# Six-axis collaborative arm for coffee bars

**Who and why**
- Coffee chains run their own bars and pay for their own repairs. They want a counter-top robot arm that handles cups and pours beside the staff, without a fence.

**Volume and cost**
- 600 a year.
- Making cost at most €5,500 with gripper, without controller.

**Work**
- 2 kg at the tool face, gripper included, at 625 mm reach.
- 135°/s on every axis. Returns to a taught point within ±0.1 mm.
- Base turns at least 300° each way.
- Takes cups 65 to 75 mm across from the side.
- Five years at 400 drinks a day.

**Place**
- Footprint at most 200 x 200 mm. Shoulder pivot at most 125 mm above the counter, since cups stand on it.
- At most 16 kg complete, so that one fitter can set it up.
- IP54, 10 to 40 °C, wiped down daily. No cable outside the arm between base and wrist.
- Bolted down from above. The bolts are reachable with the arm standing, and hidden afterwards.

**Must fit**
- Tools: ISO 9409-1-50-4-M6.
- Our existing stands: four M6 on a 110 mm circle.
- Separate controller: up to three switched 48 V outputs, 250 W for the motors and 45 W for the rest, and CAN. Its plug is up to 20 mm across and is tightened by hand.

**Safety and repair**
- ISO 10218-1. At a stop or power cut, arm and cup stay where they are. Contact with staff must be harmless.
- A joint's electronics are changed on site without taking the arm apart.
- After a joint has been opened, its zero can be set again on site.

**Maker**
- A builder of small machines that assembles by hand. No single tool may cost over €15,000.

The designer's answer:

# From the brief to the arm

## What the shoulder has to hold
The worst case is the arm stretched out level. Shoulder to elbow is 280 mm, elbow to wrist 225 and the wrist's own step 120, which makes 625 to the tool's axis.

I estimate 3.9 kg for the upper arm with its two joints, 2.3 for the forearm, 1.5 for each wrist link and 0.5 for the tool end. About the shoulder (J2) that gives (3.9 × 0.14 + 2.3 × 0.39 + 1.5 × 0.505 + 1.5 × 0.625 + 0.5 × 0.625 + 2 × 0.625) × 9.81 = 46 Nm.

The gripper with its adapter and fingers takes 0.65 kg of the payload, so cup and drink may weigh 1.35 kg. The cup's centre lies about 150 mm ahead of the tool face. Stretched out, J4 carries 4 × 0.12 × 9.81 = 4.7 Nm. If the wrist tilts so that the cup reaches outwards too, J5's 4.8 Nm joins in: √(4.7² + 4.8²) = 6.7 Nm. J2 rises by the same 2 Nm, to 48 Nm.

## Layout

| Choice | Taken | What loses, and why |
|---|---|---|
| Shoulder | beside the base joint, axis 110 mm up | on top of it: 49 + 143 + 50 = 242 mm, against 125 allowed |
| Gears | strain-wave, 100:1 | planetary with 5 arcmin of backlash: 0.9 mm at 625 mm |
| Joint sizes | three | the large one everywhere: 0.58 kg more in each wrist joint, which puts J2 at 57 Nm, over its 52 |
| Wires | through hollow shafts | outside: ruled out by the brief |
| Housings | aluminium, cast on a core | milled from solid: a block of nearly 4 kg for a thin shell; die-cast: a hollow body with three mouths and a flared neck needs a tool beyond €15,000 |

Each joint sits in a T-shaped housing. Its output faces one end, a cap closes the other, and the neighbouring link joins at the side port. The base and shoulder joints share the large size, the elbow has the medium one and the wrist has three small ones. This keeps the number of different pieces down, which serves the cost aim.

## Torque, joint by joint

| Joint | Gravity at worst, Nm | Rated / peak, Nm | Brake at the joint, Nm |
|---|---|---|---|
| J1 | none, its axis is upright | 52 / 82 | 110 |
| J2 | 48 | 52 / 82 | 110 |
| J3 | 21 | 31 / 54 | 50 |
| J4 | 6.7 | 8 / 28 | 30 |
| J5 | 4.8 | 8 / 28 | 30 |
| J6 | small, the cup is on its axis | 8 / 28 | 30 |

The large motor gives (0.94 − 0.055) × 100 × 0.7 = 62 Nm after seal drag and gear losses, of which the turning seam takes about 0.4. The same sums leave about 31.4 and 9 Nm for the others, so every motor covers its joint's rating. At 135°/s the motors turn at 2,250 rpm.

## Inside a joint
A crossed roller bearing carries the output: Ø90, Ø80 or Ø70, each 13 wide. The gear, a frameless motor, a disc brake, the encoders and a drive board follow on one axis.

The wave generator is rigid on its shaft, so it must run true in the ring gear. The seats of ring gear, front bearing and output bearing are therefore finished in one chucking of the stator support. A dial gauge centres the ring gear in its remaining play.

A steel tube with an 8 mm bore runs from the output flange back through the motor. It carries the wires, and also the output's code ring. At 19 bits, one step is 2π × 625 / 524,288 = 0.007 mm at full reach.

## Links and turning seams
The two waisted link tubes enter their collars 12 mm deep and are bonded. At the shoulder's peak the bond sees 82,000 / (π × 42.5² × 12) = 1.2 MPa. Six spring pins at each end hold the tube in place during curing and back the bond up.

At each turning seam, radial screws and a dowel hold the next link. A silicone band covers them. A foam gasket, squeezed from 1.5 to 1 mm, presses an acetal ring on to the turning housing and keeps splashes out.

## Wires and stopping
Two power wires and a control lead run from drive board to drive board; only a control lead goes on to the tool. They are loose, fine-stranded cores, tied on both sides of each joint about 170 mm apart. A full turn therefore twists them 360 / 0.17 = 2,100°/m, and no twist reaches a plug.

The controller's three outputs become a motor rail, a stop rail and a control rail. A brake opens only with both motor and stop rails live, so cutting either one closes it. The control rail stays on at a stop, so the gripper holds and the joints keep counting turns. At a power cut the gripper's own brake holds the cup.

## Base and gripper
Four M6 from below hold the foot on a 173 mm square plate, 9.53 thick, whose four M8 bolts lie outside the foot. A cover, 180 mm square and reaching 37 above the counter, hides them. It is open at the back, so it lifts and slides off forwards under the standing arm. A hatch fills the opening and leaves room for the plug and two fingers. On a stand, four M6 from above go through foot and plate instead; threads for the foot in the plate, on the same 110 mm circle, would bar their way.

The gripper is bought. Each finger has two rubber pads in a V, so a cup is held at four places. Fully open, the pad tips stand 86 mm apart; fully closed, the pads touch a cup of 58.5. The useful range is 59 to 84 mm.

## Materials and processes at 600 a year

| Pieces | Material | Process | What it asks of the shape |
|---|---|---|---|
| Housings, elbow, link tubes | A356 | cast on a core, machined at the mouths, painted | walls of 3.2 and 3.4 |
| Foot | A356 | sand-cast without a core, machined | 2.5° draft |
| Caps, plinth cover, hatch | ABS | injection-moulded | parted at the rim, drafted |
| Stator supports, rear plates, bearing bushes | 6061 | turned | gear and bearing seats in one chucking |
| Output flanges | 7075 | turned, drilled, anodised | |
| Rotor shafts, output tubes | 42CrMo4 | turned or from drawn tube, ground | lead-in cones for the seals |
| Tool flange, centring ring, gripper adapter | 6061 | turned, milled or drilled, anodised | |
| Mounting plate, fingers | 6061 | laser-cut, drilled; fingers anodised | flat, 9.53 thick |
| Lead anchors | 304 | laser-cut, bent | one bend |
| Sliding rings | acetal | laser-cut | flat |
| Gaskets, finger pads, discs | foam, EPDM, PC film | die-cut | flat |
| Bands | silicone | pressed | |
| Boards | FR4 | etched, soldered | |

Gear sets, bearings, motors, brakes, encoders, seals, connectors and gripper come from catalogues. At this volume, developing our own would not pay.

## Assembly and repair
Each module is built and wired on the bench, then slid into its housing from the front. The links are bonded, the arm is closed seam by seam, and the caps go on. The plate is bolted to the counter or stand before hatch and cover are fitted.

To change a drive board, the fitter peels off a disc (at J6 the keypad), undoes three screws and lifts the cap. The board lies right beneath, under three standoffs, and its leads unplug once a cable tie is cut. An opened joint is zeroed with a saddle gauge, whose two pins enter a 3 mm hole on each side of the seam. The holes are drawn, the gauge isn't yet.

## Check against the brief
- **2 kg at 625 mm:** not shown yet. J2 is the tightest at 48 of 52 Nm, followed by J4 at 6.7 of 8. J2's margin is under a tenth and rests on estimated masses, so the links must be weighed, and lightened if it passes 52.
- **135°/s:** met by the motors' ratings, for each axis by itself, but missed beside staff: there the limit for harmless contact holds the base to 17°/s when arm and cup are stretched out. This stays open until the buyer has said whether the drinks can take that long. If they can't, the arm needs a safety-rated scanner that lets it run faster while nobody is within reach.
- **250 W:** to be tested. J2 and J3 lifting together at full speed would take about 260 W at the motor shafts alone, so the controller holds the two together to 100°/s. That takes 260 × 100 / 135 = 193 W there, and leaves 57 W for losses. With all six joints moving, gravity and seal drag would take up to 80.5 × 2.36 / 0.7 + 6 × 13 = 349 W, so as soon as another joint moves too, the controller holds them all to 75°/s: 349 × 75 / 135 = 194 W. The other two rails take (0.45 + 0.4) × 48 = 41 W of the 45 for the rest, a thin margin that has to be confirmed by measuring.
- **±0.1 mm:** to be tested with 2 kg at full reach, cold and warm.
- **Base turn:** met, ±360°. Only the controller limits it; there are no fixed stops. Its limit must therefore be shown to be safety-rated before release.
- **Cups of 65 to 75 mm:** met, 59 to 84.
- **Five years:** to be tested over 400 × 365 × 5 = 730,000 drinks. The twisting wires are the weak spot, and the life of gears and bearings has yet to be worked out.
- **Footprint and shoulder height:** met, 180 x 180 of 200 x 200 and 110 of 125 mm.
- **16 kg:** met. The budget is 12.55 kg, but my link estimates, with about 4 kg for base and shoulder and 0.65 for the gripper, add up to 14.4, so the first arm must be weighed.
- **IP54, 10 to 40 °C, daily wiping:** missed at the gripper's open jaw guides, and to be tested elsewhere, above all at the six turning seams. The guides need a bellows, or the gripper must give way to one rated IP54, and the motors' heat at 40 °C has to be calculated.
- **No outside cable:** met; only a short lead runs from the tool socket to the gripper.
- **Bolts:** met on counter and stand, reachable with the arm standing and hidden by the cover.
- **Tool face and plug:** met, with four M6 on a 50 mm circle, a 31.5 H7 recess and a 6 H7 pin hole; the 20 mm plug has a notch 34 wide in the foot and one of 66 in the hatch.
- **Stands:** met with the same plate, cover and hatch. Four M6 x 25, to be packed with each arm but not in the model yet, pass foot and plate, 16.5 mm together, and reach 8.5 mm into the stand. With its head such a screw is 31 mm long, so it slips in under the base housing, 32 mm above the foot's flange, and an angled key turns it. Bolted down by the foot alone, the arm would need a flat, closed face under its O-ring, and without cover and hatch its bolts would show.
- **Holding at a stop:** met at rest, with J2's brake at 110 Nm against 48. Stopping distance and the rest of ISO 10218-1 are to be tested.
- **Harmless contact:** to be tested. It is judged from motor current, without a force sensor. At 135°/s the stretched arm's tool moves at 2.36 × 0.625 = 1.5 m/s, and the current shows a blow only once it has landed. Beside staff, the controller therefore holds every point of arm and cup to 0.25 m/s, which leaves a blow (0.25 / 1.47)² = 3% of that energy. It works the speed out from each joint's two encoders, and cuts motor and stop rails above the limit. This lengthens the time for each drink: stretched out with the cup held outwards, the cup's far side is 505 + 106 + 150 + 38 = 799 mm out and 118 aside, so 0.81 m from the base's axis. The base may then turn at 17°/s, and half a turn takes 11 s instead of 1.3. No arm is released to work beside staff before the contact forces at this speed have been measured and the limit has been shown to be safety-rated; if the forces are too high, the limit comes down.
- **Electronics and zero:** met for every joint, the zero only once its gauge is made; the tool's own board lies behind the last seam, which has to be opened for it. The bonded upper arm and forearm, however, are each replaced together with their housings.
- **€5,500, and €15,000 a tool:** not costed. Three joint sizes, catalogue drives, cored castings and simple moulds serve it. Prices for all pieces and tools must be in before release.

design.py (build123d, millimetres) builds the pieces and their assembly, and ends with product, the parts list, where each made piece names the folder of its shop programs. Its other words: bodies: what moves as one, the first standing still; joins: how the copies of a body hold; joints: a tree, each at 0 in the pose drawn; stops: copies that meet at the end of a range; couples: gears, screws, belts and cables; cables: drawn only; order: each copy with the way it comes from, and how far; show: about six seconds of the product at work; stands: false if it is held, hung or bolted down; mounted: what a wall, door or bench holds; yearly: how many are made in a year; spec: the ratings, loads, sizes and flows of such a product; drives: what moves each axis; tools: tool points with their payload; tolerances: datums, sizes and fits that matter, by piece. Part 1 of 3:

FILE: design.py
"""Six-axis collaborative arm, 2 kg at 625 mm, on its plinth, with a cup gripper."""

import math
from collections import defaultdict
from dataclasses import dataclass
from functools import cache

from build123d import *
from build123d.topology import SkipClean


@dataclass(frozen=True)
class Size:
    """One size of joint. Its housing's z runs from the output to the cap, and x out through the side port."""

    name: str
    r: float  # barrel
    band: float  # radius at the seams
    nose: float  # port axis to the output face
    top: float  # port axis to the top of the cap
    neck: float  # joint axis to the port's band
    seam: float  # height of the cap's seam on the axis
    slant: float  # of that seam
    gear: int
    cup_d: float
    cup_length: float
    cup_pcd: float
    cup_screws: int
    cup_thread: int
    gear_width: float
    gear_pcd: float
    gear_screws: int
    stator_d: float  # the ring gear has the same diameter
    stator_bore: float
    stack: float
    roller_d: float  # crossed roller bearing
    race_d: float  # its inner ring
    case_screws: int
    output_pcd: float
    output_screws: int
    seam_screws: int
    brake_d: float
    rated: float  # Nm; no more than the gear set's rating. Less 0.055 Nm of seal drag, and at 70 %, the motors give 61, 31.4 and 9
    peak: float

    seat = property(lambda j: j.band - BAND_THICK)
    spigot = property(lambda j: j.seat - LIP_WALL)
    case_r = property(lambda j: j.stator_d / 2 + CASE_WALL)
    stack_at = property(lambda j: STACK_END - j.stack)
    coil_floor = property(lambda j: j.stack_at - END_TURN - 1)  # the middle wall's back, under the end turns
    dowel_angle = property(lambda j: 360 / j.seam_screws * (j.seam_screws // 4))  # on the flank, between two seam screws
    case_pcd = property(lambda j: j.roller_d - 7)
    boss_d = property(lambda j: math.ceil(j.cup_pcd + CAP_HEAD[j.cup_thread][0]))  # the flexspline's boss
    pilot_d = property(lambda j: j.stator_d + 1)  # the output bearing's spigot in the stator support
    o_ring = property(lambda j: (j.pilot_d + 3, 1))
    lead_r = property(lambda j: j.stator_d / 2 - 0.6)  # where the motor's wires pass the rear plate and the brake
    wall = property(lambda j: ROLLER_BACK + j.cup_length)  # output face to the stator support's middle wall


@dataclass(frozen=True)
class Collar:
    """A side port into which a link's tube is bonded, with spring pins under its band."""

    width: float
    pin: float


LARGE = Size("Large", r=50, band=48.5, nose=61, top=82, neck=58, seam=38, slant=25,
             gear=20, cup_d=51, cup_length=28, cup_pcd=24, cup_screws=8, cup_thread=5, gear_width=7.5, gear_pcd=62, gear_screws=16, stator_d=70, stator_bore=44, stack=20,
             roller_d=90, race_d=64, case_screws=12, output_pcd=54, output_screws=16, seam_screws=12, brake_d=56, rated=52, peak=82)
MEDIUM = Size("Medium", r=46, band=45, nose=59, top=84, neck=59, seam=39, slant=28,
              gear=17, cup_d=43, cup_length=26, cup_pcd=20, cup_screws=6, cup_thread=5, gear_width=6.5, gear_pcd=54, gear_screws=16, stator_d=60, stator_bore=38, stack=18,
              roller_d=80, race_d=55, case_screws=8, output_pcd=46, output_screws=10, seam_screws=10, brake_d=52, rated=31, peak=54)
SMALL = Size("Small", r=42, band=40.5, nose=62, top=77, neck=49, seam=28, slant=30,
             gear=14, cup_d=36, cup_length=24, cup_pcd=18, cup_screws=6, cup_thread=4, gear_width=6, gear_pcd=44, gear_screws=8, stator_d=50, stator_bore=30, stack=18,
             roller_d=70, race_d=46, case_screws=6, output_pcd=38, output_screws=8, seam_screws=8, brake_d=47, rated=8, peak=28)
ARM_COLLAR, FOREARM_COLLAR = Collar(width=5, pin=3), Collar(width=3.5, pin=2.5)

POSE = {1: 160, 2: 20, 3: 119, 4: -17, 5: 28, 6: 90}
TRAVEL = {1: 360, 2: 180, 3: 156, 4: 360, 5: 360, 6: 360}
SPEED, RATIO = 135, 100
UPPER_ARM, FOREARM, TOOL_REACH = 280, 225, 106

# Castings
WALL, LINK_WALL = 3.2, 3.4
BARREL_TAPER, TAPER_FROM, FLARE_SPREAD = 1.2, 2, 10
ARM_WAIST, FOREARM_WAIST = 40, 35
ELBOW_MOUTH, ELBOW_END, ELBOW_EDGE, ELBOW_NECK = 70.5, 46, 18, 54
TUBE_SPIGOT, TUBE_SPIGOT_WALL = 12, 4  # at 82 Nm its bond bears 1.2 MPa
COLLAR_LAND = 1
COLLAR_WALL, COLLAR_PINS, COLLAR_PIN_LENGTH = 4.5, 6, 8
LABEL_ANGLE, LABEL_FROM, LABEL_HIGH, LABEL_THICK = 46, 5, 66, 0.2

# Turning seams
BAND_WIDTH, BAND_THICK = 8.5, 1.5
SEAM_GAP, LIP, LIP_WALL, SPIGOT, LEDGE = 1, 8, 3, 9, 2.5
SLIDING_RING, SEAM_FOAM, BAND_STRETCH = 0.8, 1.5, 0.015  # the ring lies in a recess as deep as it is thick, the foam in the gap
SLIP, PRESS, LEAD = 0.035, 0.015, 0.4  # clearance and interference a side, lead-in chamfer
PILOT, CLOSE_PILOT = 0.01, 0.005  # clearance a side at pilots, and at the seats of ring gear, rear bearing and centring ring
IN_LINE, RECHUCKED, GROUND_IN_LINE = 0.022, 0.04, 0.01  # position of seats that are turned in one chucking, turned in two, and ground
DOWEL, DOWEL_LENGTH, DOWEL_AT = 4, 8, 4.5  # under each band, so that a link fits its flange one way only
ZERO_HOLE, ZERO_DEPTH, ZERO_AT = 3, 3, 6  # for the gauge that sets an axis to zero

# Caps
CAP_WALL, CAP_EDGE, CAP_GAP = 2.4, 11, 0.4
CAP_RIBS = (55, 135, 225, 305)
DISC_D, DISC_THICK, KEYPAD_THICK = 50, 0.5, 3
GASKET, GASKET_GAP, GASKET_WIDTH, CAP_SKIRT = 3, 2, 3, 0.9  # foam, squeezed by a third behind the cap's skirt

# Joint module, counted from the housing's output face
ROLLER_FRONT, ROLLER_BACK, CASE_SEAT, CASE_RING = 1, 14, 18, 26
CASE_WALL, FLANGE_WEB, FLANGE_RIM, HUB_D, HUB = 2.2, 3, 5, 18, 4.5
CASE_SINK, MODULE_SINK, MODULE_PIN_GRIP = 3.2, 4.6, 4.5
ROLLER_PILOT, CUP_PILOT = 2.5, 1.5
HUB_O_RING, FOOT_O_RING, O_RING_DEPTH, O_RING_WIDTH = (21, 1), (84, 2), 0.75, 1.4  # bore and cord; the groove in cords
# Counted from the front of the middle wall
SEAL_AT, FRONT_BEARING_AT, WALL_BACK, STACK_END, END_TURN = 1.5, 7, 11, 33.5, 3.5
WALL_POCKET = (18, 28, 5)  # radii and floor
PLATE_AT, REAR_STEP, REAR_BEARING_AT, CASE_END, BRAKE_AT, BRAKE = 38, 0.2, 38, 44.5, 45, 12
BRAKE_PILOT, BRAKE_SLOT, BRAKE_AIR, DISC_FLOAT, DISC_HUB = 1, (1.5, 3.7), 0.1, 0.8, 6
INNER_SEAL_AT, CAM_PILOT, CAM_SPIGOT, CAM_BORE, CAM_GRIP, LEAD_NOTCH, LEAD_ANGLE = -1.5, 17, 2, 15, 5, 6, -16
FRONT_BEARING, REAR_BEARING, PILOT_BEARING = (20, 27, 4), (17, 23, 4), (10, 15, 4)  # 6704, 6703, 6700
SHAFT_SEAL, INNER_SEAL = (25, 32, 4), (10, 14, 3)
SEAL_CONE, SHAFT_NOSE, TUBE_NOSE = 20, 24, 8.4  # lead-ins for the lips: their angle, and the diameters at which they start
SHAFT_BORE, ROTOR_SEAT, BRAKE_SEAT, BRAKE_FLATS, RING_SEAT, CAM_PCD = 12, 19, 16, 14.5, 14, 20.5
TUBE_D, TUBE_BORE, TUBE_SEAT, TUBE_COLLAR, TUBE_FLAT, TUBE_RUN_OUT, SLEEVE_END = 10.5, 8, 10, 3, 4.7, 9.525, 78
WAVE_SPRING = 1.5

# Lead anchor, counted from the axis and the front of the flange's web
ANCHOR_THICK, ANCHOR_BEND, ANCHOR_AT, ANCHOR_WAIST, ANCHOR_HEAD, ANCHOR_HIGH, ANCHOR_EDGE = 1.21, 1.5, 3.6, 6.5, 10, 14, 3.5
TIE_AT, TIE_WIDTH, TIE_THICK, POWER_WIRE = 9.5, 2.5, 1, 1.5

# Boards and encoders
BOARD, BOARD_R, BOARD_FLAT, BOARD_HOLE, POST_PCD, POST_PHASE = 1.6, 34, 28, 10, 40, 60
ENCODER_POST, BOARD_POST, CAP_POST, POST_STUD, ENCODER_PHASE = 6, 16, 20, 4.5, 30
ENCODER_AT, BOARD_AT = (BRAKE_AT + BRAKE + post for post in (ENCODER_POST, BOARD_POST))
ENCODER_R, CHIP, READING_GAP = 24, 1, 0.4
TRACK, TRACK_THICK, RING_WEB, RING_TRAVEL = (12, 16), 1, 3, 0.8  # the code rings: radii of the magnetic track, and how far each slides either way to set its gap
MOTOR_RING_AT = ENCODER_AT - CHIP - READING_GAP - TRACK_THICK - RING_WEB
OUTPUT_RING_AT = ENCODER_AT + BOARD + CHIP + READING_GAP + TRACK_THICK
BUSH_D, BUSH_FLANGE, BUSH_FLOOR, PILOT_BEARING_AT = 17, 20, 0.6, ENCODER_AT - 0.9
SOCKETS = {"side bus": (17.5, -1), "bore bus": (-6.5, 15.5), "side control": (10.5, 3), "bore control": (2, 15.5),
           "motor": (17.5, -9.5), "brake": (22, 7), "encoder": (20.5, 13), "keypad": (-11.5, 7)}
SOCKET_TURN, POWER_PITCH = {"side bus": 180, "bore bus": 90, "side control": 0, "bore control": -90, "motor": 180}, 2.5
POWER_PLUG, SIGNAL_PLUG = 15, 6  # mated heights
TOOL_BOARD_R, TOOL_BOARD_FLAT, TOOL_SPACER, TOOL_BOARD_TAP = 28, 19, 2, 5.1
TOOL_SOCKETS = {"bus": (-20.5, -8.5), "io": (12, 0)}

# Base
PLINTH, PLINTH_HIGH, PLINTH_CORNER, PLINTH_EDGE, PLINTH_HOLE, PLINTH_GAP = 180, 37, 12, 4, 106, 0.5
PLINTH_WALL, PLINTH_DRAFT, PLINTH_NOTCH, PLINTH_RIB, PLINTH_LIFT = 2.5, 1.5, 66, 1.3, 17.5
HATCH, HATCH_GAP, HATCH_TIP, HATCH_RIB, HATCH_PEG = 102, 0.2, 20, 26, 9
SHUT_OFF = 3  # lean of the edges between cover and hatch, along which their moulds shut steel on steel
HATCH_PEGS = [(side * PLINTH / 4, 70) for side in (1, -1)]
PLATE, PLATE_THICK, PLATE_BOLTS = 173, 9.53, 144
FOOT_HIGH, FOOT_SQUARE, FOOT_CORNER, FOOT_FLANGE, FOOT_PCD, FOOT_PINS, FOOT_SOCKET = 38.5, 118, 28, 7, 110, 53.5, 14
FOOT_NOTCH, FOOT_NOTCH_R, FOOT_NOTCH_HIGH = 34, 10, 8.5  # room for a plug of 20 across
FOOT_JOINT = (50, 28)  # the screws between foot and plate, from the axis
FOOT_GATE_SIDE = FOOT_SQUARE / 2 - 0.5  # milled flat

# Tool flange: ISO 9409-1-50-4-M6
TOOL_D, TOOL_BOSS, TOOL_PILOT, TOOL_RECESS, TOOL_PCD, TOOL_PIN = 63, 6, 31.5, 6.3, 50, 6
TOOL_PIN_PLAY, TOOL_PIN_H7, TOOL_PIN_PLACE = 0.01, 0.012, 0.02  # the pin hole over its nominal size, as reamed and at most, and its position
TOOL_LENGTH = TOOL_REACH - SMALL.nose - SEAM_GAP
TOOL_SOCKET, TOOL_FLAT, TOOL_FLAT_END = 20, 39, 27
INSERT_D, INSERT_SCREWS, INSERT_EAR = 38, 43, 8  # the centring ring
INSERT_SUNK, INSERT_SEAT, TOOL_FLOOR, TOOL_POCKET = 0.1, 2.9, 13.5, (15, 8.8)  # the floor keeps the board's screw holes blind

# Gripper, counted from the tool flange
ADAPTER, GRIPPER_ROUND, GRIPPER_SLIM, GRIPPER_END, GRIPPER_THICK = 10, 31, 45, 93, 42
GRIPPER_SCREWS, GRIPPER_GRIP, GRIPPER_LEAD, GRIPPER_SEAM, GRIPPER_BLEND = (14, 51), 10, 20, 67, 10
ADAPTER_PILOT, ADAPTER_GRIP = 4, 3.6
JAW_X, JAW_WIDTH, JAW_HIGH, JAW_ROOT, JAW_END, GUIDE_MOUTH, GUIDE_LIP = 12, 16, 24, 6, 18, 10.1, 3
JAW_SHUT, JAW_OPEN, JAW_FOOT, JAW_FOOT_X = 3.5, 15, 10, 10
TOOTH_MODULE, PINION_TEETH, RACK_AT, RACK_WIDTH, BACKLASH = 0.5, 18, -12.5, 4, 0.08
PINION_R = TOOTH_MODULE * PINION_TEETH / 2
JAW_RATE = math.radians(PINION_R)  # mm for a degree of the pinion
CUP_AT, CUP_R, FINGER_WIDTH, FINGER_THICK, FINGER_WRAP = 150, 38, 8, 9.53, 38
FINGER_SCREWS = [(JAW_X - 3.5, 12), (JAW_X + 3.5, 12)]
# Two pads in a V on each finger hold a cup of 59 to 84 across at four places
PAD, PAD_THICK, PAD_ANGLE, PAD_R, PAD_AHEAD = 9, 3, 22, 32.5, 2

PITCH = {2: 0.4, 2.5: 0.45, 3: 0.5, 4: 0.7, 5: 0.8, 6: 1, 8: 1.25}
CAP_HEAD = {2: (3.8, 1.5), 2.5: (4.5, 2), 3: (5.5, 2.5), 4: (7, 3), 5: (8.5, 4), 6: (10, 5)}  # ISO 4762: head and key
FLAT_HEAD, SUNK = 2.24, 0.15  # ISO 10642: head over thread, and how far it lies under a round face
DRILL_POINT = 0.3  # length of a 118 degree point over its diameter


# ---------------------------------------------------------------- features

def tan(angle):
    return math.tan(math.radians(angle))


def polar(r, angle, z=0):
    return Vector(r * math.cos(math.radians(angle)), r * math.sin(math.radians(angle)), z)


def circle_of(pcd, count, z=0, phase=0):
    return [polar(pcd / 2, phase + 360 * k / count, z) for k in range(count)]


def outward(points):
    """Places on a round face, each with its z pointing outward."""
    return [Plane(p, z_dir=(p.X, p.Y, 0)).location for p in points]


def around(r, count, z):
    return outward(circle_of(2 * r, count, z, 180 / count))


def facing(points, way):
    """Places on a flat face that looks along z (1) or against it (-1)."""
    return [Pos(*p) * Rot(X=0 if way > 0 else 180) for p in points]


def chamfered(section):
    """The corners of a section whose points are (r, z) or (r, z, chamfer)."""
    corners = []
    for k, (r, z, *size) in enumerate(section):
        if not size:
            corners.append((r, z))
            continue
        for other in (section[k - 1], section[(k + 1) % len(section)]):
            share = size[0] / math.dist((r, z), other[:2])
            corners.append((r + (other[0] - r) * share, z + (other[1] - z) * share))
    return corners


def sketch(section, rounds=None):
    """A half section to revolve about z; rounds gives a radius to numbered corners."""
    with BuildSketch(Plane.XZ, mode=Mode.PRIVATE) as half:
        Polygon(*chamfered(section), align=None)
        for corner, radius in (rounds or {}).items():
            fillet(half.vertices().sort_by_distance((*section[corner], 0))[0], radius)
    return half.sketch


def turned(section, rounds=None):
    with BuildPart(mode=Mode.PRIVATE) as part:
        revolve(sketch(section, rounds), Axis.Z)
    return part.part


def ring(inner, outer, z0, z1, edge=0):
    return [(r, z, edge) if edge else (r, z) for r, z in ((inner, z0), (outer, z0), (outer, z1), (inner, z1))]


def o_ring_groove(size, z, side):
    """The section of a groove in a face at z, whose metal lies on that side."""
    bore, cord = size
    return ring((bore + cord - O_RING_WIDTH * cord) / 2, (bore + cord + O_RING_WIDTH * cord) / 2, z, z + side * O_RING_DEPTH * cord)


@dataclass
class Holes:
    """Equal drilled holes, each entering against the z of its place; depth is that of the full diameter."""

    places: list
    d: float
    depth: float
    tap: float = 0
    tap_depth: float = 0
    sink: float = 0
    reamed: bool = False


def tapped(places, thread, depth, pitch=None):
    pitch = pitch or PITCH[thread]
    return Holes(places, round(thread - pitch, 2 if thread < 3 else 1), depth + 2 * pitch, thread, depth)


def countersunk(places, thread, depth):
    return Holes(places, thread + 0.4, depth, sink=FLAT_HEAD * thread + 2 * SUNK)


def reamed(places, d, depth):
    return Holes(places, d, depth, reamed=True)


def drill(patterns):
    """Takes the holes out of the part that is being built."""
    for holes in patterns:
        r = holes.d / 2
        section = [(0, 0.3), (0, -holes.depth - DRILL_POINT * holes.d), (r, -holes.depth)]
        if holes.tap:
            section += [(r, -holes.tap_depth), (holes.tap / 2, -holes.tap_depth), (holes.tap / 2, 0.3)]
        elif holes.sink:
            section += [(r, r - holes.sink / 2), (holes.sink / 2 + 0.3, 0.3)]
        else:
            section += [(r, 0.3)]
        cutter = turned(section).solid()
        add([cutter.moved(place) for place in holes.places], mode=Mode.SUBTRACT)


def flare(r, neck, port, front, back, end=math.inf, edge=1, taper=0, sunk=0.2):
    """The neck that flows from a round port at x = neck into a barrel of radius r about z, whose end may be rounded.
    It meets the barrel front and back degrees from the port's axis, and on the flanks almost at its widest; its rim lies sunk under the barrel's skin."""

    def on_barrel(way):
        near, far = 0, 3 * r
        for _ in range(30):
            p = way * ((near + far) / 2)
            across = math.hypot(p.X, p.Y) + tan(taper) * max(p.Z - TAPER_FROM, 0)
            outside = math.hypot(max(across - r + edge, 0), max(p.Z - end + edge, 0)) > edge - sunk
            near, far = (near, p.length) if outside else (p.length, far)
        return p

    def loop(points):
        return Wire([Edge.make_spline(points, periodic=True, parameters=list(range(len(points) + 1)))])

    rails = []
    for turn in circle_of(2, 24, phase=17):
        side, crotch = Vector(0, turn.Y, turn.X), turn.X**2
        reach = 88 + ((back if turn.X > 0 else front) - 88) * crotch
        lean, ray, next_ray = (Vector(v.X, 0, 0) + side * v.Y for v in (polar(1, 178 - 14 * crotch), polar(1, reach), polar(1, reach - 1)))
        start, stop = Vector(neck, 0, 0) + side * port, on_barrel(ray)
        handle = 0.36 * (start - stop).length
        rails.append(Edge.make_bezier(start, start + lean * handle, stop + (on_barrel(next_ray) - stop).normalized() * handle, stop))
    rows = [loop([rail @ (k / 6) for rail in rails]) for k in range(7)]
    root = loop([Vector(-2, 0.8 * (rail @ 1).Y, 0.8 * (rail @ 1).Z) for rail in rails])
    skin = [Face(rows[0]), *Shell.make_loft(rows).faces(), *Shell.make_loft([rows[-1], root], ruled=True).faces(), Face(root)]
    return Solid(Shell(skin)).fix()


# ---------------------------------------------------------------- housings and links

PORT = Rot(Y=90)


def barrel_r(j, z):
    return j.r - tan(BARREL_TAPER) * max(z - TAPER_FROM, 0)


def seam_plane(j, lift=0):
    normal = polar(1, 90 + j.slant)
    return Plane((0, 0, j.seam), x_dir=(normal.Y, 0, -normal.X), z_dir=(normal.X, 0, normal.Y)).offset(lift)


def port_face(neck, collar):
    return neck + (collar.width + COLLAR_LAND if collar else LIP)


def port_bore(j, collar):
    return j.seat - COLLAR_WALL if collar else j.spigot


def port_root(neck, collar):
    """Where the port's bore opens into the hollow."""
    return port_face(neck, collar) - TUBE_SPIGOT if collar else neck - 4


def port_section(j, neck, collar):
    """The outside of a port beyond its neck: a lip under a joint's band, or a groove for a tube's."""
    face = port_face(neck, collar)
    land = [(j.seat, face - COLLAR_LAND), (j.band, face - COLLAR_LAND), (j.band, face)] if collar else [(j.seat, face)]
    return [(0, neck - 1), (j.seat, neck - 1), *land, (0, face)]


def port_bore_section(j, neck, collar):
    face, r, root = port_face(neck, collar), port_bore(j, collar), port_root(neck, collar) - 1
    throat = [(r, root)] if collar else [(r - LEDGE, root), (r - LEDGE, face - SPIGOT), (r, face - SPIGOT)]
    return [(0, root), *throat, (r, face - LEAD), (r + 2 * LEAD, face + LEAD), (0, face + LEAD)]


def seam_screws(j):
    return around(j.seat, j.seam_screws, -LIP / 2)


def dowel_place(j, r, face=0):
    return outward([polar(r, j.dowel_angle, face - DOWEL_AT)])


def zero_place(j, r, z):
    """At an axis's zero, the hole in its housing and the one under the next link's band stand in line, and take the two pins of a saddle gauge"""
    return outward([polar(r, -j.dowel_angle, z)])


def lip_holes(j, face):
    """For the screws, the dowel and the zero gauge, under the band of a lip whose face is at that place, with x as on the output flange"""
    screws, dowel, zero = ([face * p for p in some] for some in (seam_screws(j), dowel_place(j, j.seat), zero_place(j, j.seat, -LIP / 2)))
    return [countersunk(screws, 3, LIP_WALL + 0.5), reamed(dowel, DOWEL + 0.02, LIP_WALL + 1.5), reamed(zero, ZERO_HOLE, LIP_WALL + 1.5)]


def collar_places(j, neck, collar):
    return [PORT * p for p in around(j.seat, COLLAR_PINS, neck + collar.width / 2)]


def port_holes(j, neck, collar):
    if collar:
        return [Holes(collar_places(j, neck, collar), collar.pin, COLLAR_WALL + 0.5)]
    return lip_holes(j, PORT * Pos(Z=neck + LIP) * Rot(Z=180))


@cache
def housing_flare(j, inside=False, collar=None):
    spread = math.degrees(math.atan((j.band + FLARE_SPREAD) / j.r))
    if inside:
        return flare(j.r - WALL, port_root(j.neck, collar), j.band - WALL - 0.5, spread, spread - 0.5, taper=BARREL_TAPER)
    return flare(j.r, j.neck, j.band, spread, spread, taper=BARREL_TAPER)


def housing_room(j, collar, stock=0, wall=WALL):
    """The hollow of a housing, with the seat of the joint module and the recess for the sliding ring"""
    bore, throat, seat, back = j.roller_d / 2 + SLIP - stock, j.case_r + 0.2 - stock, CASE_SEAT - j.nose - stock, CASE_RING - j.nose
    floor, solid = SLIDING_RING - j.nose, j.neck + j.r if collar else j.roller_d / 2 + WALL + 0.3
    mouth = [(bore, -j.nose - 2 * stock)] if stock else [(j.seat + 0.1, -j.nose - LEAD), (j.seat + 0.1, floor), (bore, floor, LEAD)]
    with BuildPart(mode=Mode.PRIVATE) as room:
        add(housing_flare(j, True, collar))
        revolve(sketch([(0, -j.nose - 5), (solid, -j.nose - 5), (solid, back + 1, 3), (0, back + 1)]), Axis.Z, mode=Mode.SUBTRACT)
        revolve(sketch([(0, mouth[0][1]), *mouth, (bore, seat), (throat, seat), (throat, back), (j.r - wall, back, 3), (j.r - wall, TAPER_FROM),
                        (barrel_r(j, j.top) - wall, j.top), (0, j.top)]), Axis.Z)
    return room.part


def module_pin(j, z):
    return facing([polar(j.case_pcd / 2, 360 / j.case_screws, z)], -1)


def housing_holes(j, collar):
    """For the module's screws and the pin that clocks it, for the zero gauge, and round the port."""
    seat = CASE_SEAT - j.nose
    return [tapped(facing(circle_of(j.case_pcd, j.case_screws, seat, 180 / j.case_screws), -1), 3, CASE_RING - CASE_SEAT + 1.2), reamed(module_pin(j, seat), 2.98, MODULE_PIN_GRIP + 1),
            reamed(zero_place(j, j.r, ZERO_AT - j.nose), ZERO_HOLE, ZERO_DEPTH), *port_holes(j, j.neck, collar)]


def make_housing(j, collar=None):
    with BuildPart() as housing:
        revolve(sketch([(0, -j.nose), (j.band, -j.nose), (j.r, 2 - j.nose), (j.r, TAPER_FROM), (barrel_r(j, j.top - 5), j.top - 5), (0, j.top - 5)]), Axis.Z)
        add(housing_flare(j))
        revolve(PORT * sketch(port_section(j, j.neck, collar)), Axis.X)
        split(bisect_by=seam_plane(j), keep=Keep.BOTTOM)
        with SkipClean():
            add(housing_room(j, collar), mode=Mode.SUBTRACT)
            revolve(PORT * sketch(port_bore_section(j, j.neck, collar)), Axis.X, mode=Mode.SUBTRACT)
            drill(housing_holes(j, collar))
    return housing.part.clean()


def make_label():
    j = LARGE
    wall = [(barrel_r(j, z), z) for z in (LABEL_FROM - j.nose, TAPER_FROM, LABEL_FROM + LABEL_HIGH - j.nose)]
    with BuildPart() as label:
        revolve(Rot(Z=180 - LABEL_ANGLE / 2) * sketch([*wall, *((r + LABEL_THICK, z) for r, z in wall[::-1])]), Axis.Z, LABEL_ANGLE)
    return label.part


ELBOW_LIP = Pos(Z=-ELBOW_MOUTH) * Rot(Y=180)


@cache
def elbow_body(inset=0):
    """The elbow between its two seams, or with an inset the room in it. Its closed end is slightly crowned."""
    r, end, edge, start = MEDIUM.r - inset, ELBOW_END - inset, ELBOW_EDGE - inset, LIP - ELBOW_MOUTH + (4 if inset else 0)
    with BuildPart(mode=Mode.PRIVATE) as body:
        revolve(sketch([(0, start), (r - 1, start), (r, start + 2), (r, end - 0.5), (0, end + 1.5)], {3: edge}), Axis.Z)
        add(flare(r, port_root(ELBOW_NECK, FOREARM_COLLAR) if inset else ELBOW_NECK, SMALL.band - inset - (0.5 if inset else 0), 50, 58, end, edge, sunk=0.4))
    return body.part


def elbow_holes():
    return lip_holes(MEDIUM, ELBOW_LIP) + port_holes(SMALL, ELBOW_NECK, FOREARM_COLLAR)


def make_elbow():
    with BuildPart() as elbow:
        add(elbow_body())
        revolve(Rot(X=180) * sketch(port_section(MEDIUM, ELBOW_MOUTH - LIP, None)), Axis.Z)
        revolve(PORT * sketch(port_section(SMALL, ELBOW_NECK, FOREARM_COLLAR)), Axis.X)
        add(elbow_body(WALL), mode=Mode.SUBTRACT)
        revolve(Rot(X=180) * sketch(port_bore_section(MEDIUM, ELBOW_MOUTH - LIP, None)), Axis.Z, mode=Mode.SUBTRACT)
        revolve(PORT * sketch(port_bore_section(SMALL, ELBOW_NECK, FOREARM_COLLAR)), Axis.X, mode=Mode.SUBTRACT)
        drill(elbow_holes())
    return elbow.part


@dataclass(frozen=True)
class Link:
    """A waisted tube between two collars, along z from its first shoulder."""

    ends: tuple
    collar: Collar
    waist: float
    length: float


ARM_LINK = Link((LARGE, MEDIUM), ARM_COLLAR, ARM_WAIST, UPPER_ARM - port_face(LARGE.neck, ARM_COLLAR) - port_face(MEDIUM.neck, ARM_COLLAR))
FOREARM_LINK = Link((SMALL, SMALL), FOREARM_COLLAR, FOREARM_WAIST, FOREARM - port_face(ELBOW_NECK, FOREARM_COLLAR) - port_face(SMALL.neck, FOREARM_COLLAR))


def link_body(link, inset, first, last):
    """A solid whose side is the link's waisted arc, less an inset, between two runs of corners."""
    r0, r1 = (j.band - inset for j in link.ends)
    start, stop = (r0 - inset / 3, 2 * inset), (r1 - inset / 3, link.length - 2 * inset)
    with BuildPart(mode=Mode.PRIVATE) as body:
        with BuildSketch(Plane.XZ):
            with BuildLine():
                ThreePointArc(start, (link.waist - inset, link.length / 2), stop)
                Polyline(stop, *last, *first, start)
            make_face()
        revolve(axis=Axis.Z)
    return body.part


def link_spigots(link):
    return [port_bore(j, link.collar) - SLIP for j in link.ends]


def link_room(link, past):
    r0, r1 = (r - TUBE_SPIGOT_WALL for r in link_spigots(link))
    return link_body(link, LINK_WALL, [(0, -past), (r0, -past), (r0, 1)], [(r1, link.length - 1), (r1, link.length + past), (0, link.length + past)])


def link_holes(link):
    """For the spring pins, which clock the tube while its bond cures and back the bond up"""
    inset = COLLAR_LAND + link.collar.width / 2
    return [Holes(around(r, COLLAR_PINS, z), link.collar.pin, TUBE_SPIGOT_WALL + 0.5) for r, z in zip(link_spigots(link), (-inset, link.length + inset))]


def make_link(link):
    (r0, r1), far = link_spigots(link), link.length + TUBE_SPIGOT
    with BuildPart() as tube:
        add(link_body(link, 0, [(0, -TUBE_SPIGOT), (r0 - LEAD, -TUBE_SPIGOT), (r0, LEAD - TUBE_SPIGOT), (r0, 0)], [(r1, link.length), (r1, far - LEAD), (r1 - LEAD, far), (0, far)]))
        add(link_room(link, TUBE_SPIGOT + 1), mode=Mode.SUBTRACT)
        drill(link_holes(link))
    return tube.part


def make_band(j, width):
    """Grips its seat and hides the screws. Its bore is drawn as moulded, not as stretched"""
    with BuildPart() as band:
        revolve(sketch(ring(j.seat * (1 - BAND_STRETCH), j.band, 0, width), {1: 0.5, 2: 0.5}), Axis.Z)
    return band.part


def seam_washer(j, thick, play=0):
    with BuildPart() as washer:
        with BuildSketch():
            Circle(j.seat - play)
            Circle(j.spigot + play, mode=Mode.SUBTRACT)
        extrude(amount=thick)
    return washer.part


def make_sliding_ring(j):
    """Seals a turning seam: it runs on the floor of the housing's recess"""
    return seam_washer(j, SLIDING_RING, 0.15)


def make_seam_gasket(j):
    """Closed-cell foam on the lip's face, squeezed by a third, which presses the sliding ring on with about 40 N"""
    return seam_washer(j, SEAM_FOAM)


# ---------------------------------------------------------------- caps

def posts(z):
    return circle_of(POST_PCD, 3, z, POST_PHASE)


def encoder_posts(z):
    """Apart from the posts of board and cap, so that a knock on the cap doesn't reach the reading chips"""
    return circle_of(POST_PCD, 3, z, ENCODER_PHASE)


def post_top(j):
    return j.wall + BOARD_AT + BOARD + CAP_POST - j.nose


def cap_body(j, inset=0):
    top = j.top - inset
    return turned([(0, TAPER_FROM), (j.r - inset, TAPER_FROM), (barrel_r(j, top) - inset, top), (0, top)], {2: CAP_EDGE - inset})


def cap_rib(j, angle):
    """A rib that runs on past the rim and centres the cap in the housing"""
    rim = j.seam + polar(j.r - WALL, angle).X * tan(j.slant)
    low, high, bore = rim - 4, j.top - 1, barrel_r(j, rim) - WALL - 0.4
    with BuildPart(mode=Mode.PRIVATE) as relief:
        revolve(sketch([(bore - 0.6, low - 1), (j.r, low - 1), (j.r, rim + 4), (bore + 0.3, rim + 4)]), Axis.Z)
        split(bisect_by=seam_plane(j, GASKET_GAP), keep=Keep.BOTTOM)
    with BuildPart(mode=Mode.PRIVATE) as rib:
        for z, thick in ((low, 1), (high, 1 + 2 * tan(0.55) * (high - low))):
            with BuildSketch(Plane(Rot(Z=angle) * Pos(barrel_r(j, z) - WALL - 2.3, 0, z))):
                Rectangle(4.5, thick, align=(Align.MIN, Align.CENTER))
        loft(ruled=True)
        add(relief.part, mode=Mode.SUBTRACT)
        add(cap_body(j, CAP_WALL / 2 + 0.3), mode=Mode.INTERSECT)
    return rib.part


def cap_room(j):
    """What the mould's core forms: the hollow with the gasket's rebate, less the screw bosses"""
    boss = turned([(0, post_top(j)), (4, post_top(j)), (4.2, j.top), (0, j.top)])
    with BuildPart(mode=Mode.PRIVATE) as room:
        add(cap_body(j, CAP_SKIRT))
        split(bisect_by=seam_plane(j, GASKET_GAP), keep=Keep.BOTTOM)
        add(cap_body(j, CAP_WALL))
        add([Pos(*p) * boss for p in posts(0)], mode=Mode.SUBTRACT)
    return room.part


def make_cap(j):
    floor = post_top(j) + 2
    well = turned([(0, floor - 3), (1.4, floor - 3), (1.5, floor), (2.5, floor), (2.65, j.top), (0, j.top)])
    with BuildPart() as cap:
        add(cap_body(j))
        add(cap_room(j), mode=Mode.SUBTRACT)
        split(bisect_by=seam_plane(j, CAP_GAP), keep=Keep.TOP)
        add([cap_rib(j, angle) for angle in CAP_RIBS])
        with BuildSketch(Plane.XY.offset(j.top)):
            Circle(DISC_D / 2 + 0.3)
        extrude(amount=-DISC_THICK, taper=10, mode=Mode.SUBTRACT)
        add([Pos(*p) * well for p in posts(0)], mode=Mode.SUBTRACT)
        with BuildSketch(Plane.XY.offset(j.top)), Locations(SOCKETS["keypad"]):  # way for the keypad's plug
            Circle(4.5)
        extrude(amount=-CAP_WALL - 0.5, taper=3, mode=Mode.SUBTRACT)
    return cap.part


def gasket_outline(j):
    """Centre and half axes of the ellipse in which the seam cuts the inside of the cap's skirt."""
    r, lean = barrel_r(j, j.seam) - CAP_SKIRT, tan(BARREL_TAPER) * tan(j.slant)
    high, low = (r / (1 + way * lean) / polar(1, j.slant).X for way in (1, -1))
    return (high - low + GASKET_GAP * tan(j.slant)) / 2, (high + low) / 2 - 0.2, r - 0.1


def make_gasket(j):
    """Seals a cap"""
    centre, long, short = gasket_outline(j)
    with BuildPart() as gasket:
        with BuildSketch(), Locations((centre, 0)):
            Ellipse(long, short)
            Ellipse(long - GASKET_WIDTH, short - GASKET_WIDTH, mode=Mode.SUBTRACT)
        extrude(amount=GASKET)
    return gasket.part


def make_disc():
    with BuildPart() as disc:
        with BuildSketch():
            Circle(DISC_D / 2)
        extrude(amount=DISC_THICK)
    return disc.part


def make_keypad():
    """Its lead is long enough to be plugged in outside the screwed-down cap, before the keypad is stuck on."""
    r = DISC_D / 2
    with BuildPart() as keypad:
        revolve(sketch([(0, 0), (r, 0), (r, KEYPAD_THICK, 1.5), (r - 4, KEYPAD_THICK), (r - 4.5, KEYPAD_THICK - 0.6), (0, KEYPAD_THICK - 0.6)]), Axis.Z)
        with BuildSketch():  # keys
            Circle(5.5)
            with PolarLocations(13.5, 4, 45):
                Circle(4.5)
        extrude(amount=KEYPAD_THICK + 0.4)
        with BuildSketch(), Locations(SOCKETS["keypad"]):  # socket and plug
            Rectangle(6, 3)
        extrude(amount=-SIGNAL_PLUG)
    return keypad.part


# ---------------------------------------------------------------- made pieces of a joint module

def output_flange_section(j):
    rim, inner, front, bore = j.spigot - SLIP, j.spigot - FLANGE_RIM, -SEAM_GAP - SPIGOT, TUBE_SEAT / 2
    return [(bore, -FLANGE_WEB, 0.3), (inner, -FLANGE_WEB), (inner, front, LEAD), (rim, front, LEAD), (rim, -0.1, 0.1), (j.race_d / 2 + 0.2, -0.1), (j.race_d / 2, 0),
            (HUB_D / 2 - PILOT, 0), (HUB_D / 2 - PILOT, HUB, LEAD), (bore, HUB, 0.1)]


def output_screws(j, z=0):
    """The first and the last also hold the lead anchor."""
    return circle_of(j.output_pcd, j.output_screws, z, 180 + 180 / j.output_screws)


def output_pin(j, z):
    return [polar(j.output_pcd / 2 - 4.5, 0, z)]


def output_flange_holes(j):
    return [Holes(facing(output_screws(j), 1), 3.4, FLANGE_WEB + 0.5),
            Holes(facing(output_pin(j, 0), 1), 3.1, FLANGE_WEB + 0.5),
            tapped(around(j.spigot - SLIP, j.seam_screws, -SEAM_GAP - LIP / 2), 3, FLANGE_RIM + 1.2),
            reamed(dowel_place(j, j.spigot - SLIP, -SEAM_GAP), DOWEL - 0.02, FLANGE_RIM + 1.5)]


def make_output_flange(j):
    with BuildPart() as flange:
        revolve(sketch(output_flange_section(j)), Axis.Z)
        drill(output_flange_holes(j))
    return flange.part


def anchor_screws(j):
    return [polar(j.output_pcd / 2, side * 180 / j.output_screws) for side in (1, -1)]


def anchor_foot(j):
    """From the bend to two of the flange's screws."""
    root, (x, y, _) = ANCHOR_AT + ANCHOR_THICK + ANCHOR_BEND, anchor_screws(j)[0]
    half = [(root, ANCHOR_WAIST / 2), (root + 2, ANCHOR_WAIST / 2), (x - ANCHOR_EDGE, y + ANCHOR_EDGE), (x + ANCHOR_EDGE, y + ANCHOR_EDGE)]
    with BuildSketch(mode=Mode.PRIVATE) as foot:
        Polygon(*((u, -v) for u, v in half), *half[::-1], align=None)
        fillet([v for v in foot.vertices() if abs(v.Y) > y], ANCHOR_EDGE - 0.5)
        with Locations(*anchor_screws(j)):
            Circle(1.7, mode=Mode.SUBTRACT)
    return foot.sketch


def anchor_tongue():
    """Along x from the bend; its head keeps the tie on."""
    length = ANCHOR_HIGH - ANCHOR_THICK - ANCHOR_BEND
    with BuildSketch(mode=Mode.PRIVATE) as tongue:
        Rectangle(length, ANCHOR_WAIST, align=(Align.MIN, Align.CENTER))
        with Locations((length, 0)):
            RectangleRounded(ANCHOR_HIGH - TIE_AT - TIE_WIDTH, ANCHOR_HEAD, 0.6, align=(Align.MAX, Align.CENTER))
    return tongue.sketch


def make_lead_anchor(j):
    """The bus is tied to its tongue where it leaves the hollow shaft, so that the twist ends there and not at the next plug."""
    outside = ANCHOR_THICK + ANCHOR_BEND
    with BuildPart() as anchor:
        extrude(anchor_foot(j), ANCHOR_THICK, dir=(0, 0, 1))
        with BuildSketch(Plane.YZ.offset(ANCHOR_AT + outside)):
            Rectangle(ANCHOR_WAIST, ANCHOR_THICK, align=(Align.CENTER, Align.MIN))
        revolve(axis=Axis((ANCHOR_AT + outside, 0, outside), (0, 1, 0)), revolution_arc=90)
        extrude(Pos(ANCHOR_AT, 0, outside) * Rot(Y=-90) * anchor_tongue(), ANCHOR_THICK, dir=(1, 0, 0))
    return anchor.part


def output_tube_seats(j):
    """Diameter, from and to of the seat for the flange, and of the one plain land for inner seal, pilot bearing and code ring."""
    return [(TUBE_SEAT + 2 * PRESS, -FLANGE_WEB, HUB), (PILOT_BEARING[0] - 0.01, HUB + TUBE_COLLAR, j.wall + OUTPUT_RING_AT + RING_WEB + RING_TRAVEL)]


def output_tube_cone(j):
    """Leads the tube into the inner seal's lip, to DIN 3760."""
    d, _, end = output_tube_seats(j)[1]
    return [(d / 2, end), (TUBE_NOSE / 2, end + round((d - TUBE_NOSE) / 2 / tan(SEAL_CONE), 1))]


def make_output_tube(j):
    """A flat clocks the code ring, and runs out gently for the lip to pass. A jig holds it square to the flange's pin hole while the tube is pressed in."""
    (flange, land), cone = [[(d / 2, z0), (d / 2, z1)] for d, z0, z1 in output_tube_seats(j)], output_tube_cone(j)
    with BuildPart() as tube:
        revolve(sketch([(TUBE_BORE / 2, -FLANGE_WEB), (*flange[0], 0.3), flange[1], (TUBE_D / 2, HUB), (TUBE_D / 2, land[0][1]), land[0], *cone, (TUBE_BORE / 2, cone[1][1])]), Axis.Z)
        with BuildSketch(Plane.YZ), Locations((TUBE_FLAT + TUBE_RUN_OUT / 2, j.wall + OUTPUT_RING_AT - RING_TRAVEL + TUBE_D / 2)):
            SlotCenterToCenter(TUBE_D, TUBE_RUN_OUT, rotation=90)
        extrude(amount=TUBE_D, both=True, mode=Mode.SUBTRACT)
    return tube.part


FRONT_SEAT, BUSH_SEAT = FRONT_BEARING[1] - 0.01, PILOT_BEARING[1] - 0.01


def stator_support_section(j, stock=0):
    """The seats of ring gear, front bearing, seal and output bearing are finished in one chucking; the flange stays clear of the housing's bore."""
    front, back, r = -j.cup_length, CASE_SEAT - j.wall, j.stator_d / 2
    lip, seal, bearing = SHAFT_SEAL[0] / 2 + 0.3, SHAFT_SEAL[1] / 2 - PRESS, FRONT_SEAT / 2 - stock
    return [(lip, SEAL_AT + SHAFT_SEAL[2]), (seal, SEAL_AT + SHAFT_SEAL[2]), (seal, SEAL_AT, LEAD), (j.cup_d / 2 + 0.5, SEAL_AT), (j.cup_d / 2 + 0.5, 0),
            (r + CLOSE_PILOT, 0), (r + CLOSE_PILOT, -j.gear_width), (j.pilot_d / 2 + PILOT, -j.gear_width - 1), (j.pilot_d / 2 + PILOT, front, LEAD),
            (j.roller_d / 2 - 0.2, front, 0.3), (j.roller_d / 2 - 0.2, back, LEAD), (j.case_r, back), (j.case_r, CASE_END, 0.2),
            (r + REAR_STEP, CASE_END, 0.2), (r + REAR_STEP, STACK_END + 0.8), (r + SLIP, STACK_END), (r + SLIP, j.stack_at), (r - 1, j.stack_at), (r - 1, WALL_BACK),
            (bearing, WALL_BACK, 0.3 + stock), (bearing, FRONT_BEARING_AT), (lip, FRONT_BEARING_AT)]


def wall_pockets(j):
    """Radii and floor of the pockets in the back of the middle wall, where the longest motor needs room for its end turns."""
    return [(WALL_POCKET[0], j.stator_d / 2 - 1, j.coil_floor), WALL_POCKET] if j.coil_floor < WALL_BACK else []


def plate_screw_places(r):
    return around(r, 3, PLATE_AT + 2.8)


def stator_support_holes(j):
    front, thick = -j.cup_length, CASE_SEAT - ROLLER_BACK
    return [Holes(facing(circle_of(j.case_pcd, j.case_screws, front, 180 / j.case_screws), -1), 3.4, thick + 0.5),
            tapped(facing(circle_of(j.case_pcd, 2, front), -1), 3, thick + 1.2),
            Holes(module_pin(j, front), 3.1, thick + 0.5),
            tapped(facing(circle_of(j.gear_pcd, j.gear_screws), -1), 3, 13 - j.gear_width),
            countersunk(plate_screw_places(j.case_r), 2.5, CASE_WALL + 0.5)]


def make_stator_support(j):
    with BuildPart() as support:
        revolve(sketch(stator_support_section(j)), Axis.Z)
        for pocket in wall_pockets(j):
            revolve(sketch(ring(*pocket, WALL_BACK)), Axis.Z, mode=Mode.SUBTRACT)
        drill(stator_support_holes(j))
    return support.part


def rear_plate_section(j):
    spigot, seat, floor = j.stator_d / 2 + REAR_STEP - PILOT, REAR_BEARING[1] / 2 + CLOSE_PILOT, REAR_BEARING_AT + REAR_BEARING[2] + WAVE_SPRING
    brake, top = j.brake_d / 2 + SLIP, BRAKE_AT + BRAKE_PILOT
    return [(9, floor), (seat, floor), (seat, PLATE_AT, LEAD), (spigot, PLATE_AT, LEAD), (spigot, CASE_END), (j.case_r - 0.2, CASE_END), (j.case_r - 0.2, top, 0.3),
            (brake, top, 0.3), (brake, BRAKE_AT), (9, BRAKE_AT)]


def lead_notch(j):
    """The motor's wires leave along the axis through this notch, inside the case's diameter, and so pass the housing's throat with the module."""
    with BuildSketch(mode=Mode.PRIVATE) as notch, Locations(polar(j.lead_r + LEAD_NOTCH / 2, LEAD_ANGLE)):
        SlotCenterToCenter(LEAD_NOTCH, LEAD_NOTCH, rotation=LEAD_ANGLE)
    return notch.sketch


def rear_plate_holes(j):
    return [tapped(plate_screw_places(j.stator_d / 2 + REAR_STEP), 2.5, 7), tapped(facing(circle_of(POST_PCD, 3, BRAKE_AT), 1), 2.5, BRAKE_AT - PLATE_AT + 1)]


def make_rear_plate(j):
    with BuildPart() as plate:
        revolve(sketch(rear_plate_section(j)), Axis.Z)
        extrude(lead_notch(j), BRAKE_AT + BRAKE_PILOT, mode=Mode.SUBTRACT)
        drill(rear_plate_holes(j))
    return plate.part


SEAL_LAND_AT, FLATS_END = round((SHAFT_SEAL[0] - SHAFT_NOSE) / 2 / tan(SEAL_CONE), 1), MOTOR_RING_AT - RING_TRAVEL
ROTOR_SHAFT_SEATS = [(SHAFT_SEAL[0], SEAL_LAND_AT, FRONT_BEARING_AT - 0.5), (22, FRONT_BEARING_AT - 0.5, FRONT_BEARING_AT), (FRONT_BEARING[0] + 0.01, FRONT_BEARING_AT, WALL_BACK),
                     (ROTOR_SEAT + 2 * PRESS, WALL_BACK, REAR_BEARING_AT), (REAR_BEARING[0] + 0.01, REAR_BEARING_AT, BRAKE_AT),
                     (BRAKE_SEAT - 2 * SLIP, BRAKE_AT, FLATS_END), (RING_SEAT - 2 * PILOT, FLATS_END, MOTOR_RING_AT + RING_WEB)]
CAM_SEAT = (CAM_PILOT - 0.005, -CAM_SPIGOT, 0)


def rotor_shaft_section():
    (pilot, front, _), seal, floor = CAM_SEAT, INNER_SEAL[1] / 2 - PRESS, INNER_SEAL_AT + INNER_SEAL[2]
    section = [(SHAFT_BORE / 2, floor, 0.3), (seal, floor), (seal, front, 0.3), (pilot / 2, front, 0.3), (pilot / 2, 0), (SHAFT_NOSE / 2, 0)]
    for d, z0, z1 in ROTOR_SHAFT_SEATS:
        section += [(d / 2, z0), (d / 2, z1, 0.25 if z1 - z0 > 1 else 0.1)]
    return section + [(SHAFT_BORE / 2, section[-1][1], 0.2)]


def rotor_shaft_holes():
    return [tapped(facing(circle_of(CAM_PCD, 4), -1), 2, 3.7)]


def make_rotor_shaft():
    with BuildPart() as shaft:
        revolve(sketch(rotor_shaft_section()), Axis.Z)
        with BuildSketch(Plane.XY.offset(BRAKE_AT)), GridLocations(0, BRAKE_FLATS - 2 * SLIP + 4, 1, 2):
            Rectangle(BRAKE_SEAT, 4)
        extrude(amount=FLATS_END - BRAKE_AT, mode=Mode.SUBTRACT)
        drill(rotor_shaft_holes())
    return shaft.part


def bearing_bush_section():
    """Counted from the front of the pilot bearing."""
    seat, top, flange = BUSH_SEAT / 2, PILOT_BEARING[2], ENCODER_AT + BOARD - PILOT_BEARING_AT
    return [(seat - 0.8, -BUSH_FLOOR), (BUSH_D / 2, -BUSH_FLOOR, 0.3), (BUSH_D / 2, flange), (BUSH_FLANGE / 2, flange), (BUSH_FLANGE / 2, top, 0.3), (seat, top, 0.3), (seat, 0), (seat - 0.8, 0)]


def make_bearing_bush():
    """Bonded into the encoder board, it holds the output tube's bearing right beside the code ring and its chips."""
    with BuildPart() as bush:
        revolve(sketch(bearing_bush_section()), Axis.Z)
    return bush.part

# ---------------------------------------------------------------- bought pieces of a joint module

def raceway(r, z0, z1, depth):
    middle, way = (z0 + z1) / 2, math.copysign(depth, z1 - z0)
    return [(r, z0), (r, middle - way), (r + depth, middle), (r, middle + way), (r, z1)]


def make_roller_outer_ring(j):
    """Its spigot centres it in the stator support, and so on the ring gear."""
    r, race, end = j.roller_d / 2, j.race_d / 2 + 0.05, ROLLER_BACK + ROLLER_PILOT
    with BuildPart() as outer:
        revolve(sketch([(r, ROLLER_FRONT, 0.2), (r, ROLLER_BACK, LEAD), (j.pilot_d / 2, ROLLER_BACK), (j.pilot_d / 2, end, LEAD), (race, end, 0.3),
                        *raceway(race, ROLLER_BACK, ROLLER_FRONT, 3)[1:]]), Axis.Z)
        revolve(sketch(o_ring_groove(j.o_ring, ROLLER_BACK, -1)), Axis.Z, mode=Mode.SUBTRACT)
        for count, phase, sink in ((j.case_screws, 180 / j.case_screws, CASE_SINK), (2, 0, MODULE_SINK)):
            with Locations(*facing(circle_of(j.case_pcd, count, ROLLER_FRONT, phase), -1)):
                CounterBoreHole(1.7, 2.9, sink, ROLLER_BACK)
    return outer.part


def roller_threads(j):
    return [tapped(facing(output_screws(j), -1), 3, 8), tapped(facing(circle_of(j.cup_pcd, j.cup_screws, ROLLER_BACK), 1), j.cup_thread, 6.3)]


def make_roller_inner_ring(j):
    """A collar on its back centres the flexspline's boss."""
    boss, end = (j.boss_d + PILOT) / 2, ROLLER_BACK + CUP_PILOT
    with BuildPart() as inner:
        revolve(sketch([(HUB_D / 2, 0, 0.5), *raceway(j.race_d / 2, ROLLER_FRONT, ROLLER_BACK, 3), (5.75, ROLLER_BACK), (5.75, HUB + 0.5), (HUB_D / 2, HUB + 0.5)]), Axis.Z)
        revolve(sketch(ring(HUB_D / 2 + 0.5, j.race_d / 2, 0, ROLLER_FRONT)), Axis.Z)
        revolve(sketch([(boss, ROLLER_BACK), (boss + 2, ROLLER_BACK), (boss + 2, end, 0.3), (boss, end, 0.3)]), Axis.Z)
        revolve(sketch(o_ring_groove(HUB_O_RING, 0, 1)), Axis.Z, mode=Mode.SUBTRACT)
        drill([*roller_threads(j), Holes(facing(output_pin(j, 0), -1), 2.98, 5)])
    return inner.part


def make_flexspline(j):
    r, boss, end = j.cup_d / 2, j.boss_d / 2, j.cup_length - 0.3
    with BuildPart() as cup:
        revolve(sketch([(5.75, 0), (boss, 0, 0.3), (boss, 2.5), (r, 2.5, 1), (r, end - j.gear_width), (r + 0.3, end - j.gear_width), (r + 0.3, end), (r - 0.4, end), (r - 0.4, 3, 0.8), (5.75, 3)]), Axis.Z)
        with PolarLocations(j.cup_pcd / 2, j.cup_screws):
            Hole(j.cup_thread / 2 + 0.25, 4)
    return cup.part


def make_ring_gear(j):
    with BuildPart() as gear:
        revolve(sketch(ring(j.cup_d / 2 + 0.4, j.stator_d / 2, -j.gear_width, 0, 0.4)), Axis.Z)
        with PolarLocations(j.gear_pcd / 2, j.gear_screws):
            Hole(1.7)
    return gear.part


def make_wave_generator(j):
    r, bore, front = j.cup_d / 2 - 0.45, CAM_BORE / 2, -j.gear_width - 0.5
    with BuildPart() as cam:
        revolve(sketch([(bore, front, 0.4), (r, front, 0.4), (r, 0, 0.4), (CAM_PILOT / 2, 0, 0.3), (CAM_PILOT / 2, CAM_SEAT[1]), (bore, CAM_SEAT[1])]), Axis.Z)
        for z in (front, -1):  # the gap between the rings of the flexible bearing
            revolve(sketch(ring(r - 3.8, r - 1, z, z + 1)), Axis.Z, mode=Mode.SUBTRACT)
        with Locations(*facing(circle_of(CAM_PCD, 4, front), -1)):
            CounterBoreHole(1.1, 2, -front - CAM_GRIP, 10)
    return cam.part


def make_inner_ring(bearing):
    bore, outside, width = bearing
    with BuildPart() as inner:
        revolve(sketch([(bore / 2, width, 0.3), (bore / 2, 0, 0.3), *raceway(bore / 2 + 0.16 * (outside - bore), 0, width, 0.8)]), Axis.Z)
    return inner.part


def make_outer_ring(bearing):
    bore, outside, width = bearing
    shield = outside / 2 - 0.16 * (outside - bore)
    with BuildPart() as outer:
        revolve(sketch([(shield, 0.3), (shield, 0), (outside / 2, 0, 0.3), (outside / 2, width, 0.3), (shield, width), (shield, width - 0.3),
                        *raceway(bore / 2 + 0.16 * (outside - bore) + 0.05, width - 0.3, 0.3, 0.8)]), Axis.Z)
    return outer.part


def make_shaft_seal(size):
    """Its open side faces the grease."""
    inner, outer, width = size[0] / 2, size[1] / 2, size[2]
    wall = (outer - inner) / 4
    with BuildPart() as seal:
        revolve(sketch([(outer - wall, 0), (outer, 0), (outer, width, wall / 2), (inner + wall, width), (inner, 1.2), (inner, 0.8), (inner + wall, 0.6),
                        (inner + 2 * wall, width - 1), (outer - wall, width - 1)]), Axis.Z)
    return seal.part


def make_o_ring(size):
    bore, cord = size
    with BuildPart() as o_ring:
        Torus((bore + cord) / 2, cord / 2)
    return o_ring.part


def make_wave_spring():
    with BuildPart() as spring:
        revolve(sketch(ring(9.7, REAR_BEARING[1] / 2 - 0.1, 0, WAVE_SPRING, 0.2)), Axis.Z)
    return spring.part


def make_stator(j):
    inner, outer = j.stator_bore / 2, j.stator_d / 2
    with BuildPart() as stator:
        revolve(sketch(ring(inner + 1.2, outer - 2, -END_TURN, j.stack + END_TURN, 0.8)), Axis.Z)
        with BuildSketch(Plane.XY.offset(-END_TURN)), PolarLocations(outer / 2, 12):  # the gaps between twelve coils
            Rectangle(outer, 1)
        extrude(amount=j.stack + 2 * END_TURN, mode=Mode.SUBTRACT)
        revolve(sketch(ring(inner, outer, 0, j.stack, 0.3)), Axis.Z)
    return stator.part


def make_rotor(j):
    bore, r, hub = ROTOR_SEAT / 2, j.stator_bore / 2 - 0.5, WALL_BACK - j.stack_at
    with BuildPart() as rotor:
        revolve(sketch([(bore, hub, 0.3), (bore + 1.5, hub), (bore + 1.5, 0), (r, 0, 0.3), (r, j.stack, 0.3), (bore, j.stack)]), Axis.Z)
        if r > bore + 7:
            revolve(sketch(ring(bore + 2.5, r - 4.5, 3, j.stack)), Axis.Z, mode=Mode.SUBTRACT)
    return rotor.part


def brake_threads():
    return [tapped(facing(posts(BRAKE) + encoder_posts(BRAKE), 1), 2.5, POST_STUD + 0.8)]


BRAKE_SINK = 4.5


def make_brake(j):
    r, (plate, armature) = j.brake_d / 2, BRAKE_SLOT
    with BuildPart() as brake:
        revolve(sketch([(10.5, 0), (r, 0, 0.3), (r, plate), (r - 1, plate), (r - 1, armature), (r, armature), (r, BRAKE, 0.5), (10.5, BRAKE),
                        (10.5, armature), (17.5, armature), (17.5, plate), (10.5, plate)]), Axis.Z)
        with Locations(*facing(circle_of(POST_PCD, 3, BRAKE), 1)):
            CounterBoreHole(1.4, 2.45, BRAKE_SINK, BRAKE + 1)
        drill(brake_threads())
    return brake.part


def make_brake_disc():
    """Its hub slides on the shaft's flats, clear of the shoulder and the code ring: only the brake's two faces place it, so both grip."""
    front, back, end = BRAKE_SLOT[0] + BRAKE_AIR, BRAKE_SLOT[1] - BRAKE_AIR, DISC_FLOAT + DISC_HUB
    with BuildPart() as disc:
        revolve(sketch([(0, DISC_FLOAT + 1), (BRAKE_FLATS / 2 - 0.1, DISC_FLOAT + 1), (BRAKE_SEAT / 2 + 0.15, DISC_FLOAT), (10, DISC_FLOAT), (10, front),
                        (17, front), (17, back), (10, back), (10, end), (0, end)]), Axis.Z)
        with BuildSketch():
            Circle(BRAKE_SEAT / 2)
            Rectangle(BRAKE_SEAT, BRAKE_FLATS, mode=Mode.INTERSECT)
        extrude(amount=end, mode=Mode.SUBTRACT)
    return disc.part


def ring_threads(bore, *angles):
    """With the reader fitted, each code ring is slid against a 0.4 foil on its chips and locked by set screws (0.05 Nm, thread locker).
    A straight key reaches them beside the board, over the low side of the housing's rim."""
    return [tapped(outward([polar(TRACK[1], angle, RING_WEB / 2) for angle in angles]), 2, TRACK[1] - bore + 0.2)]


MOTOR_RING_THREADS, OUTPUT_RING_THREADS = ring_threads(RING_SEAT / 2, 120, 210), ring_threads(TUBE_FLAT, 90)


def make_motor_encoder_ring():
    (inner, outer), high = TRACK, RING_WEB + TRACK_THICK
    with BuildPart() as code:
        revolve(sketch([(RING_SEAT / 2, 0, 0.3), (outer, 0, 0.3), (outer, high), (inner, high), (inner, RING_WEB), (RING_SEAT / 2, RING_WEB)]), Axis.Z)
        drill(MOTOR_RING_THREADS)
    return code.part


def make_output_encoder_ring():
    """Its bore fits the tube's flat one way only, and its set screw bears on that flat."""
    inner, outer = TRACK
    with BuildPart() as code:
        revolve(sketch([(0, 0.7), (TUBE_FLAT - 0.1, 0.7), (TUBE_SEAT / 2 + 0.3, 0), (inner, 0), (inner, -TRACK_THICK), (outer, -TRACK_THICK), (outer, RING_WEB, 0.3), (0, RING_WEB)]), Axis.Z)
        with BuildSketch():
            Circle(TUBE_SEAT / 2 + CLOSE_PILOT)
            split(bisect_by=Plane.XZ.offset(-TUBE_FLAT - SLIP))
        extrude(amount=RING_WEB, mode=Mode.SUBTRACT)
        drill(OUTPUT_RING_THREADS)
    return code.part
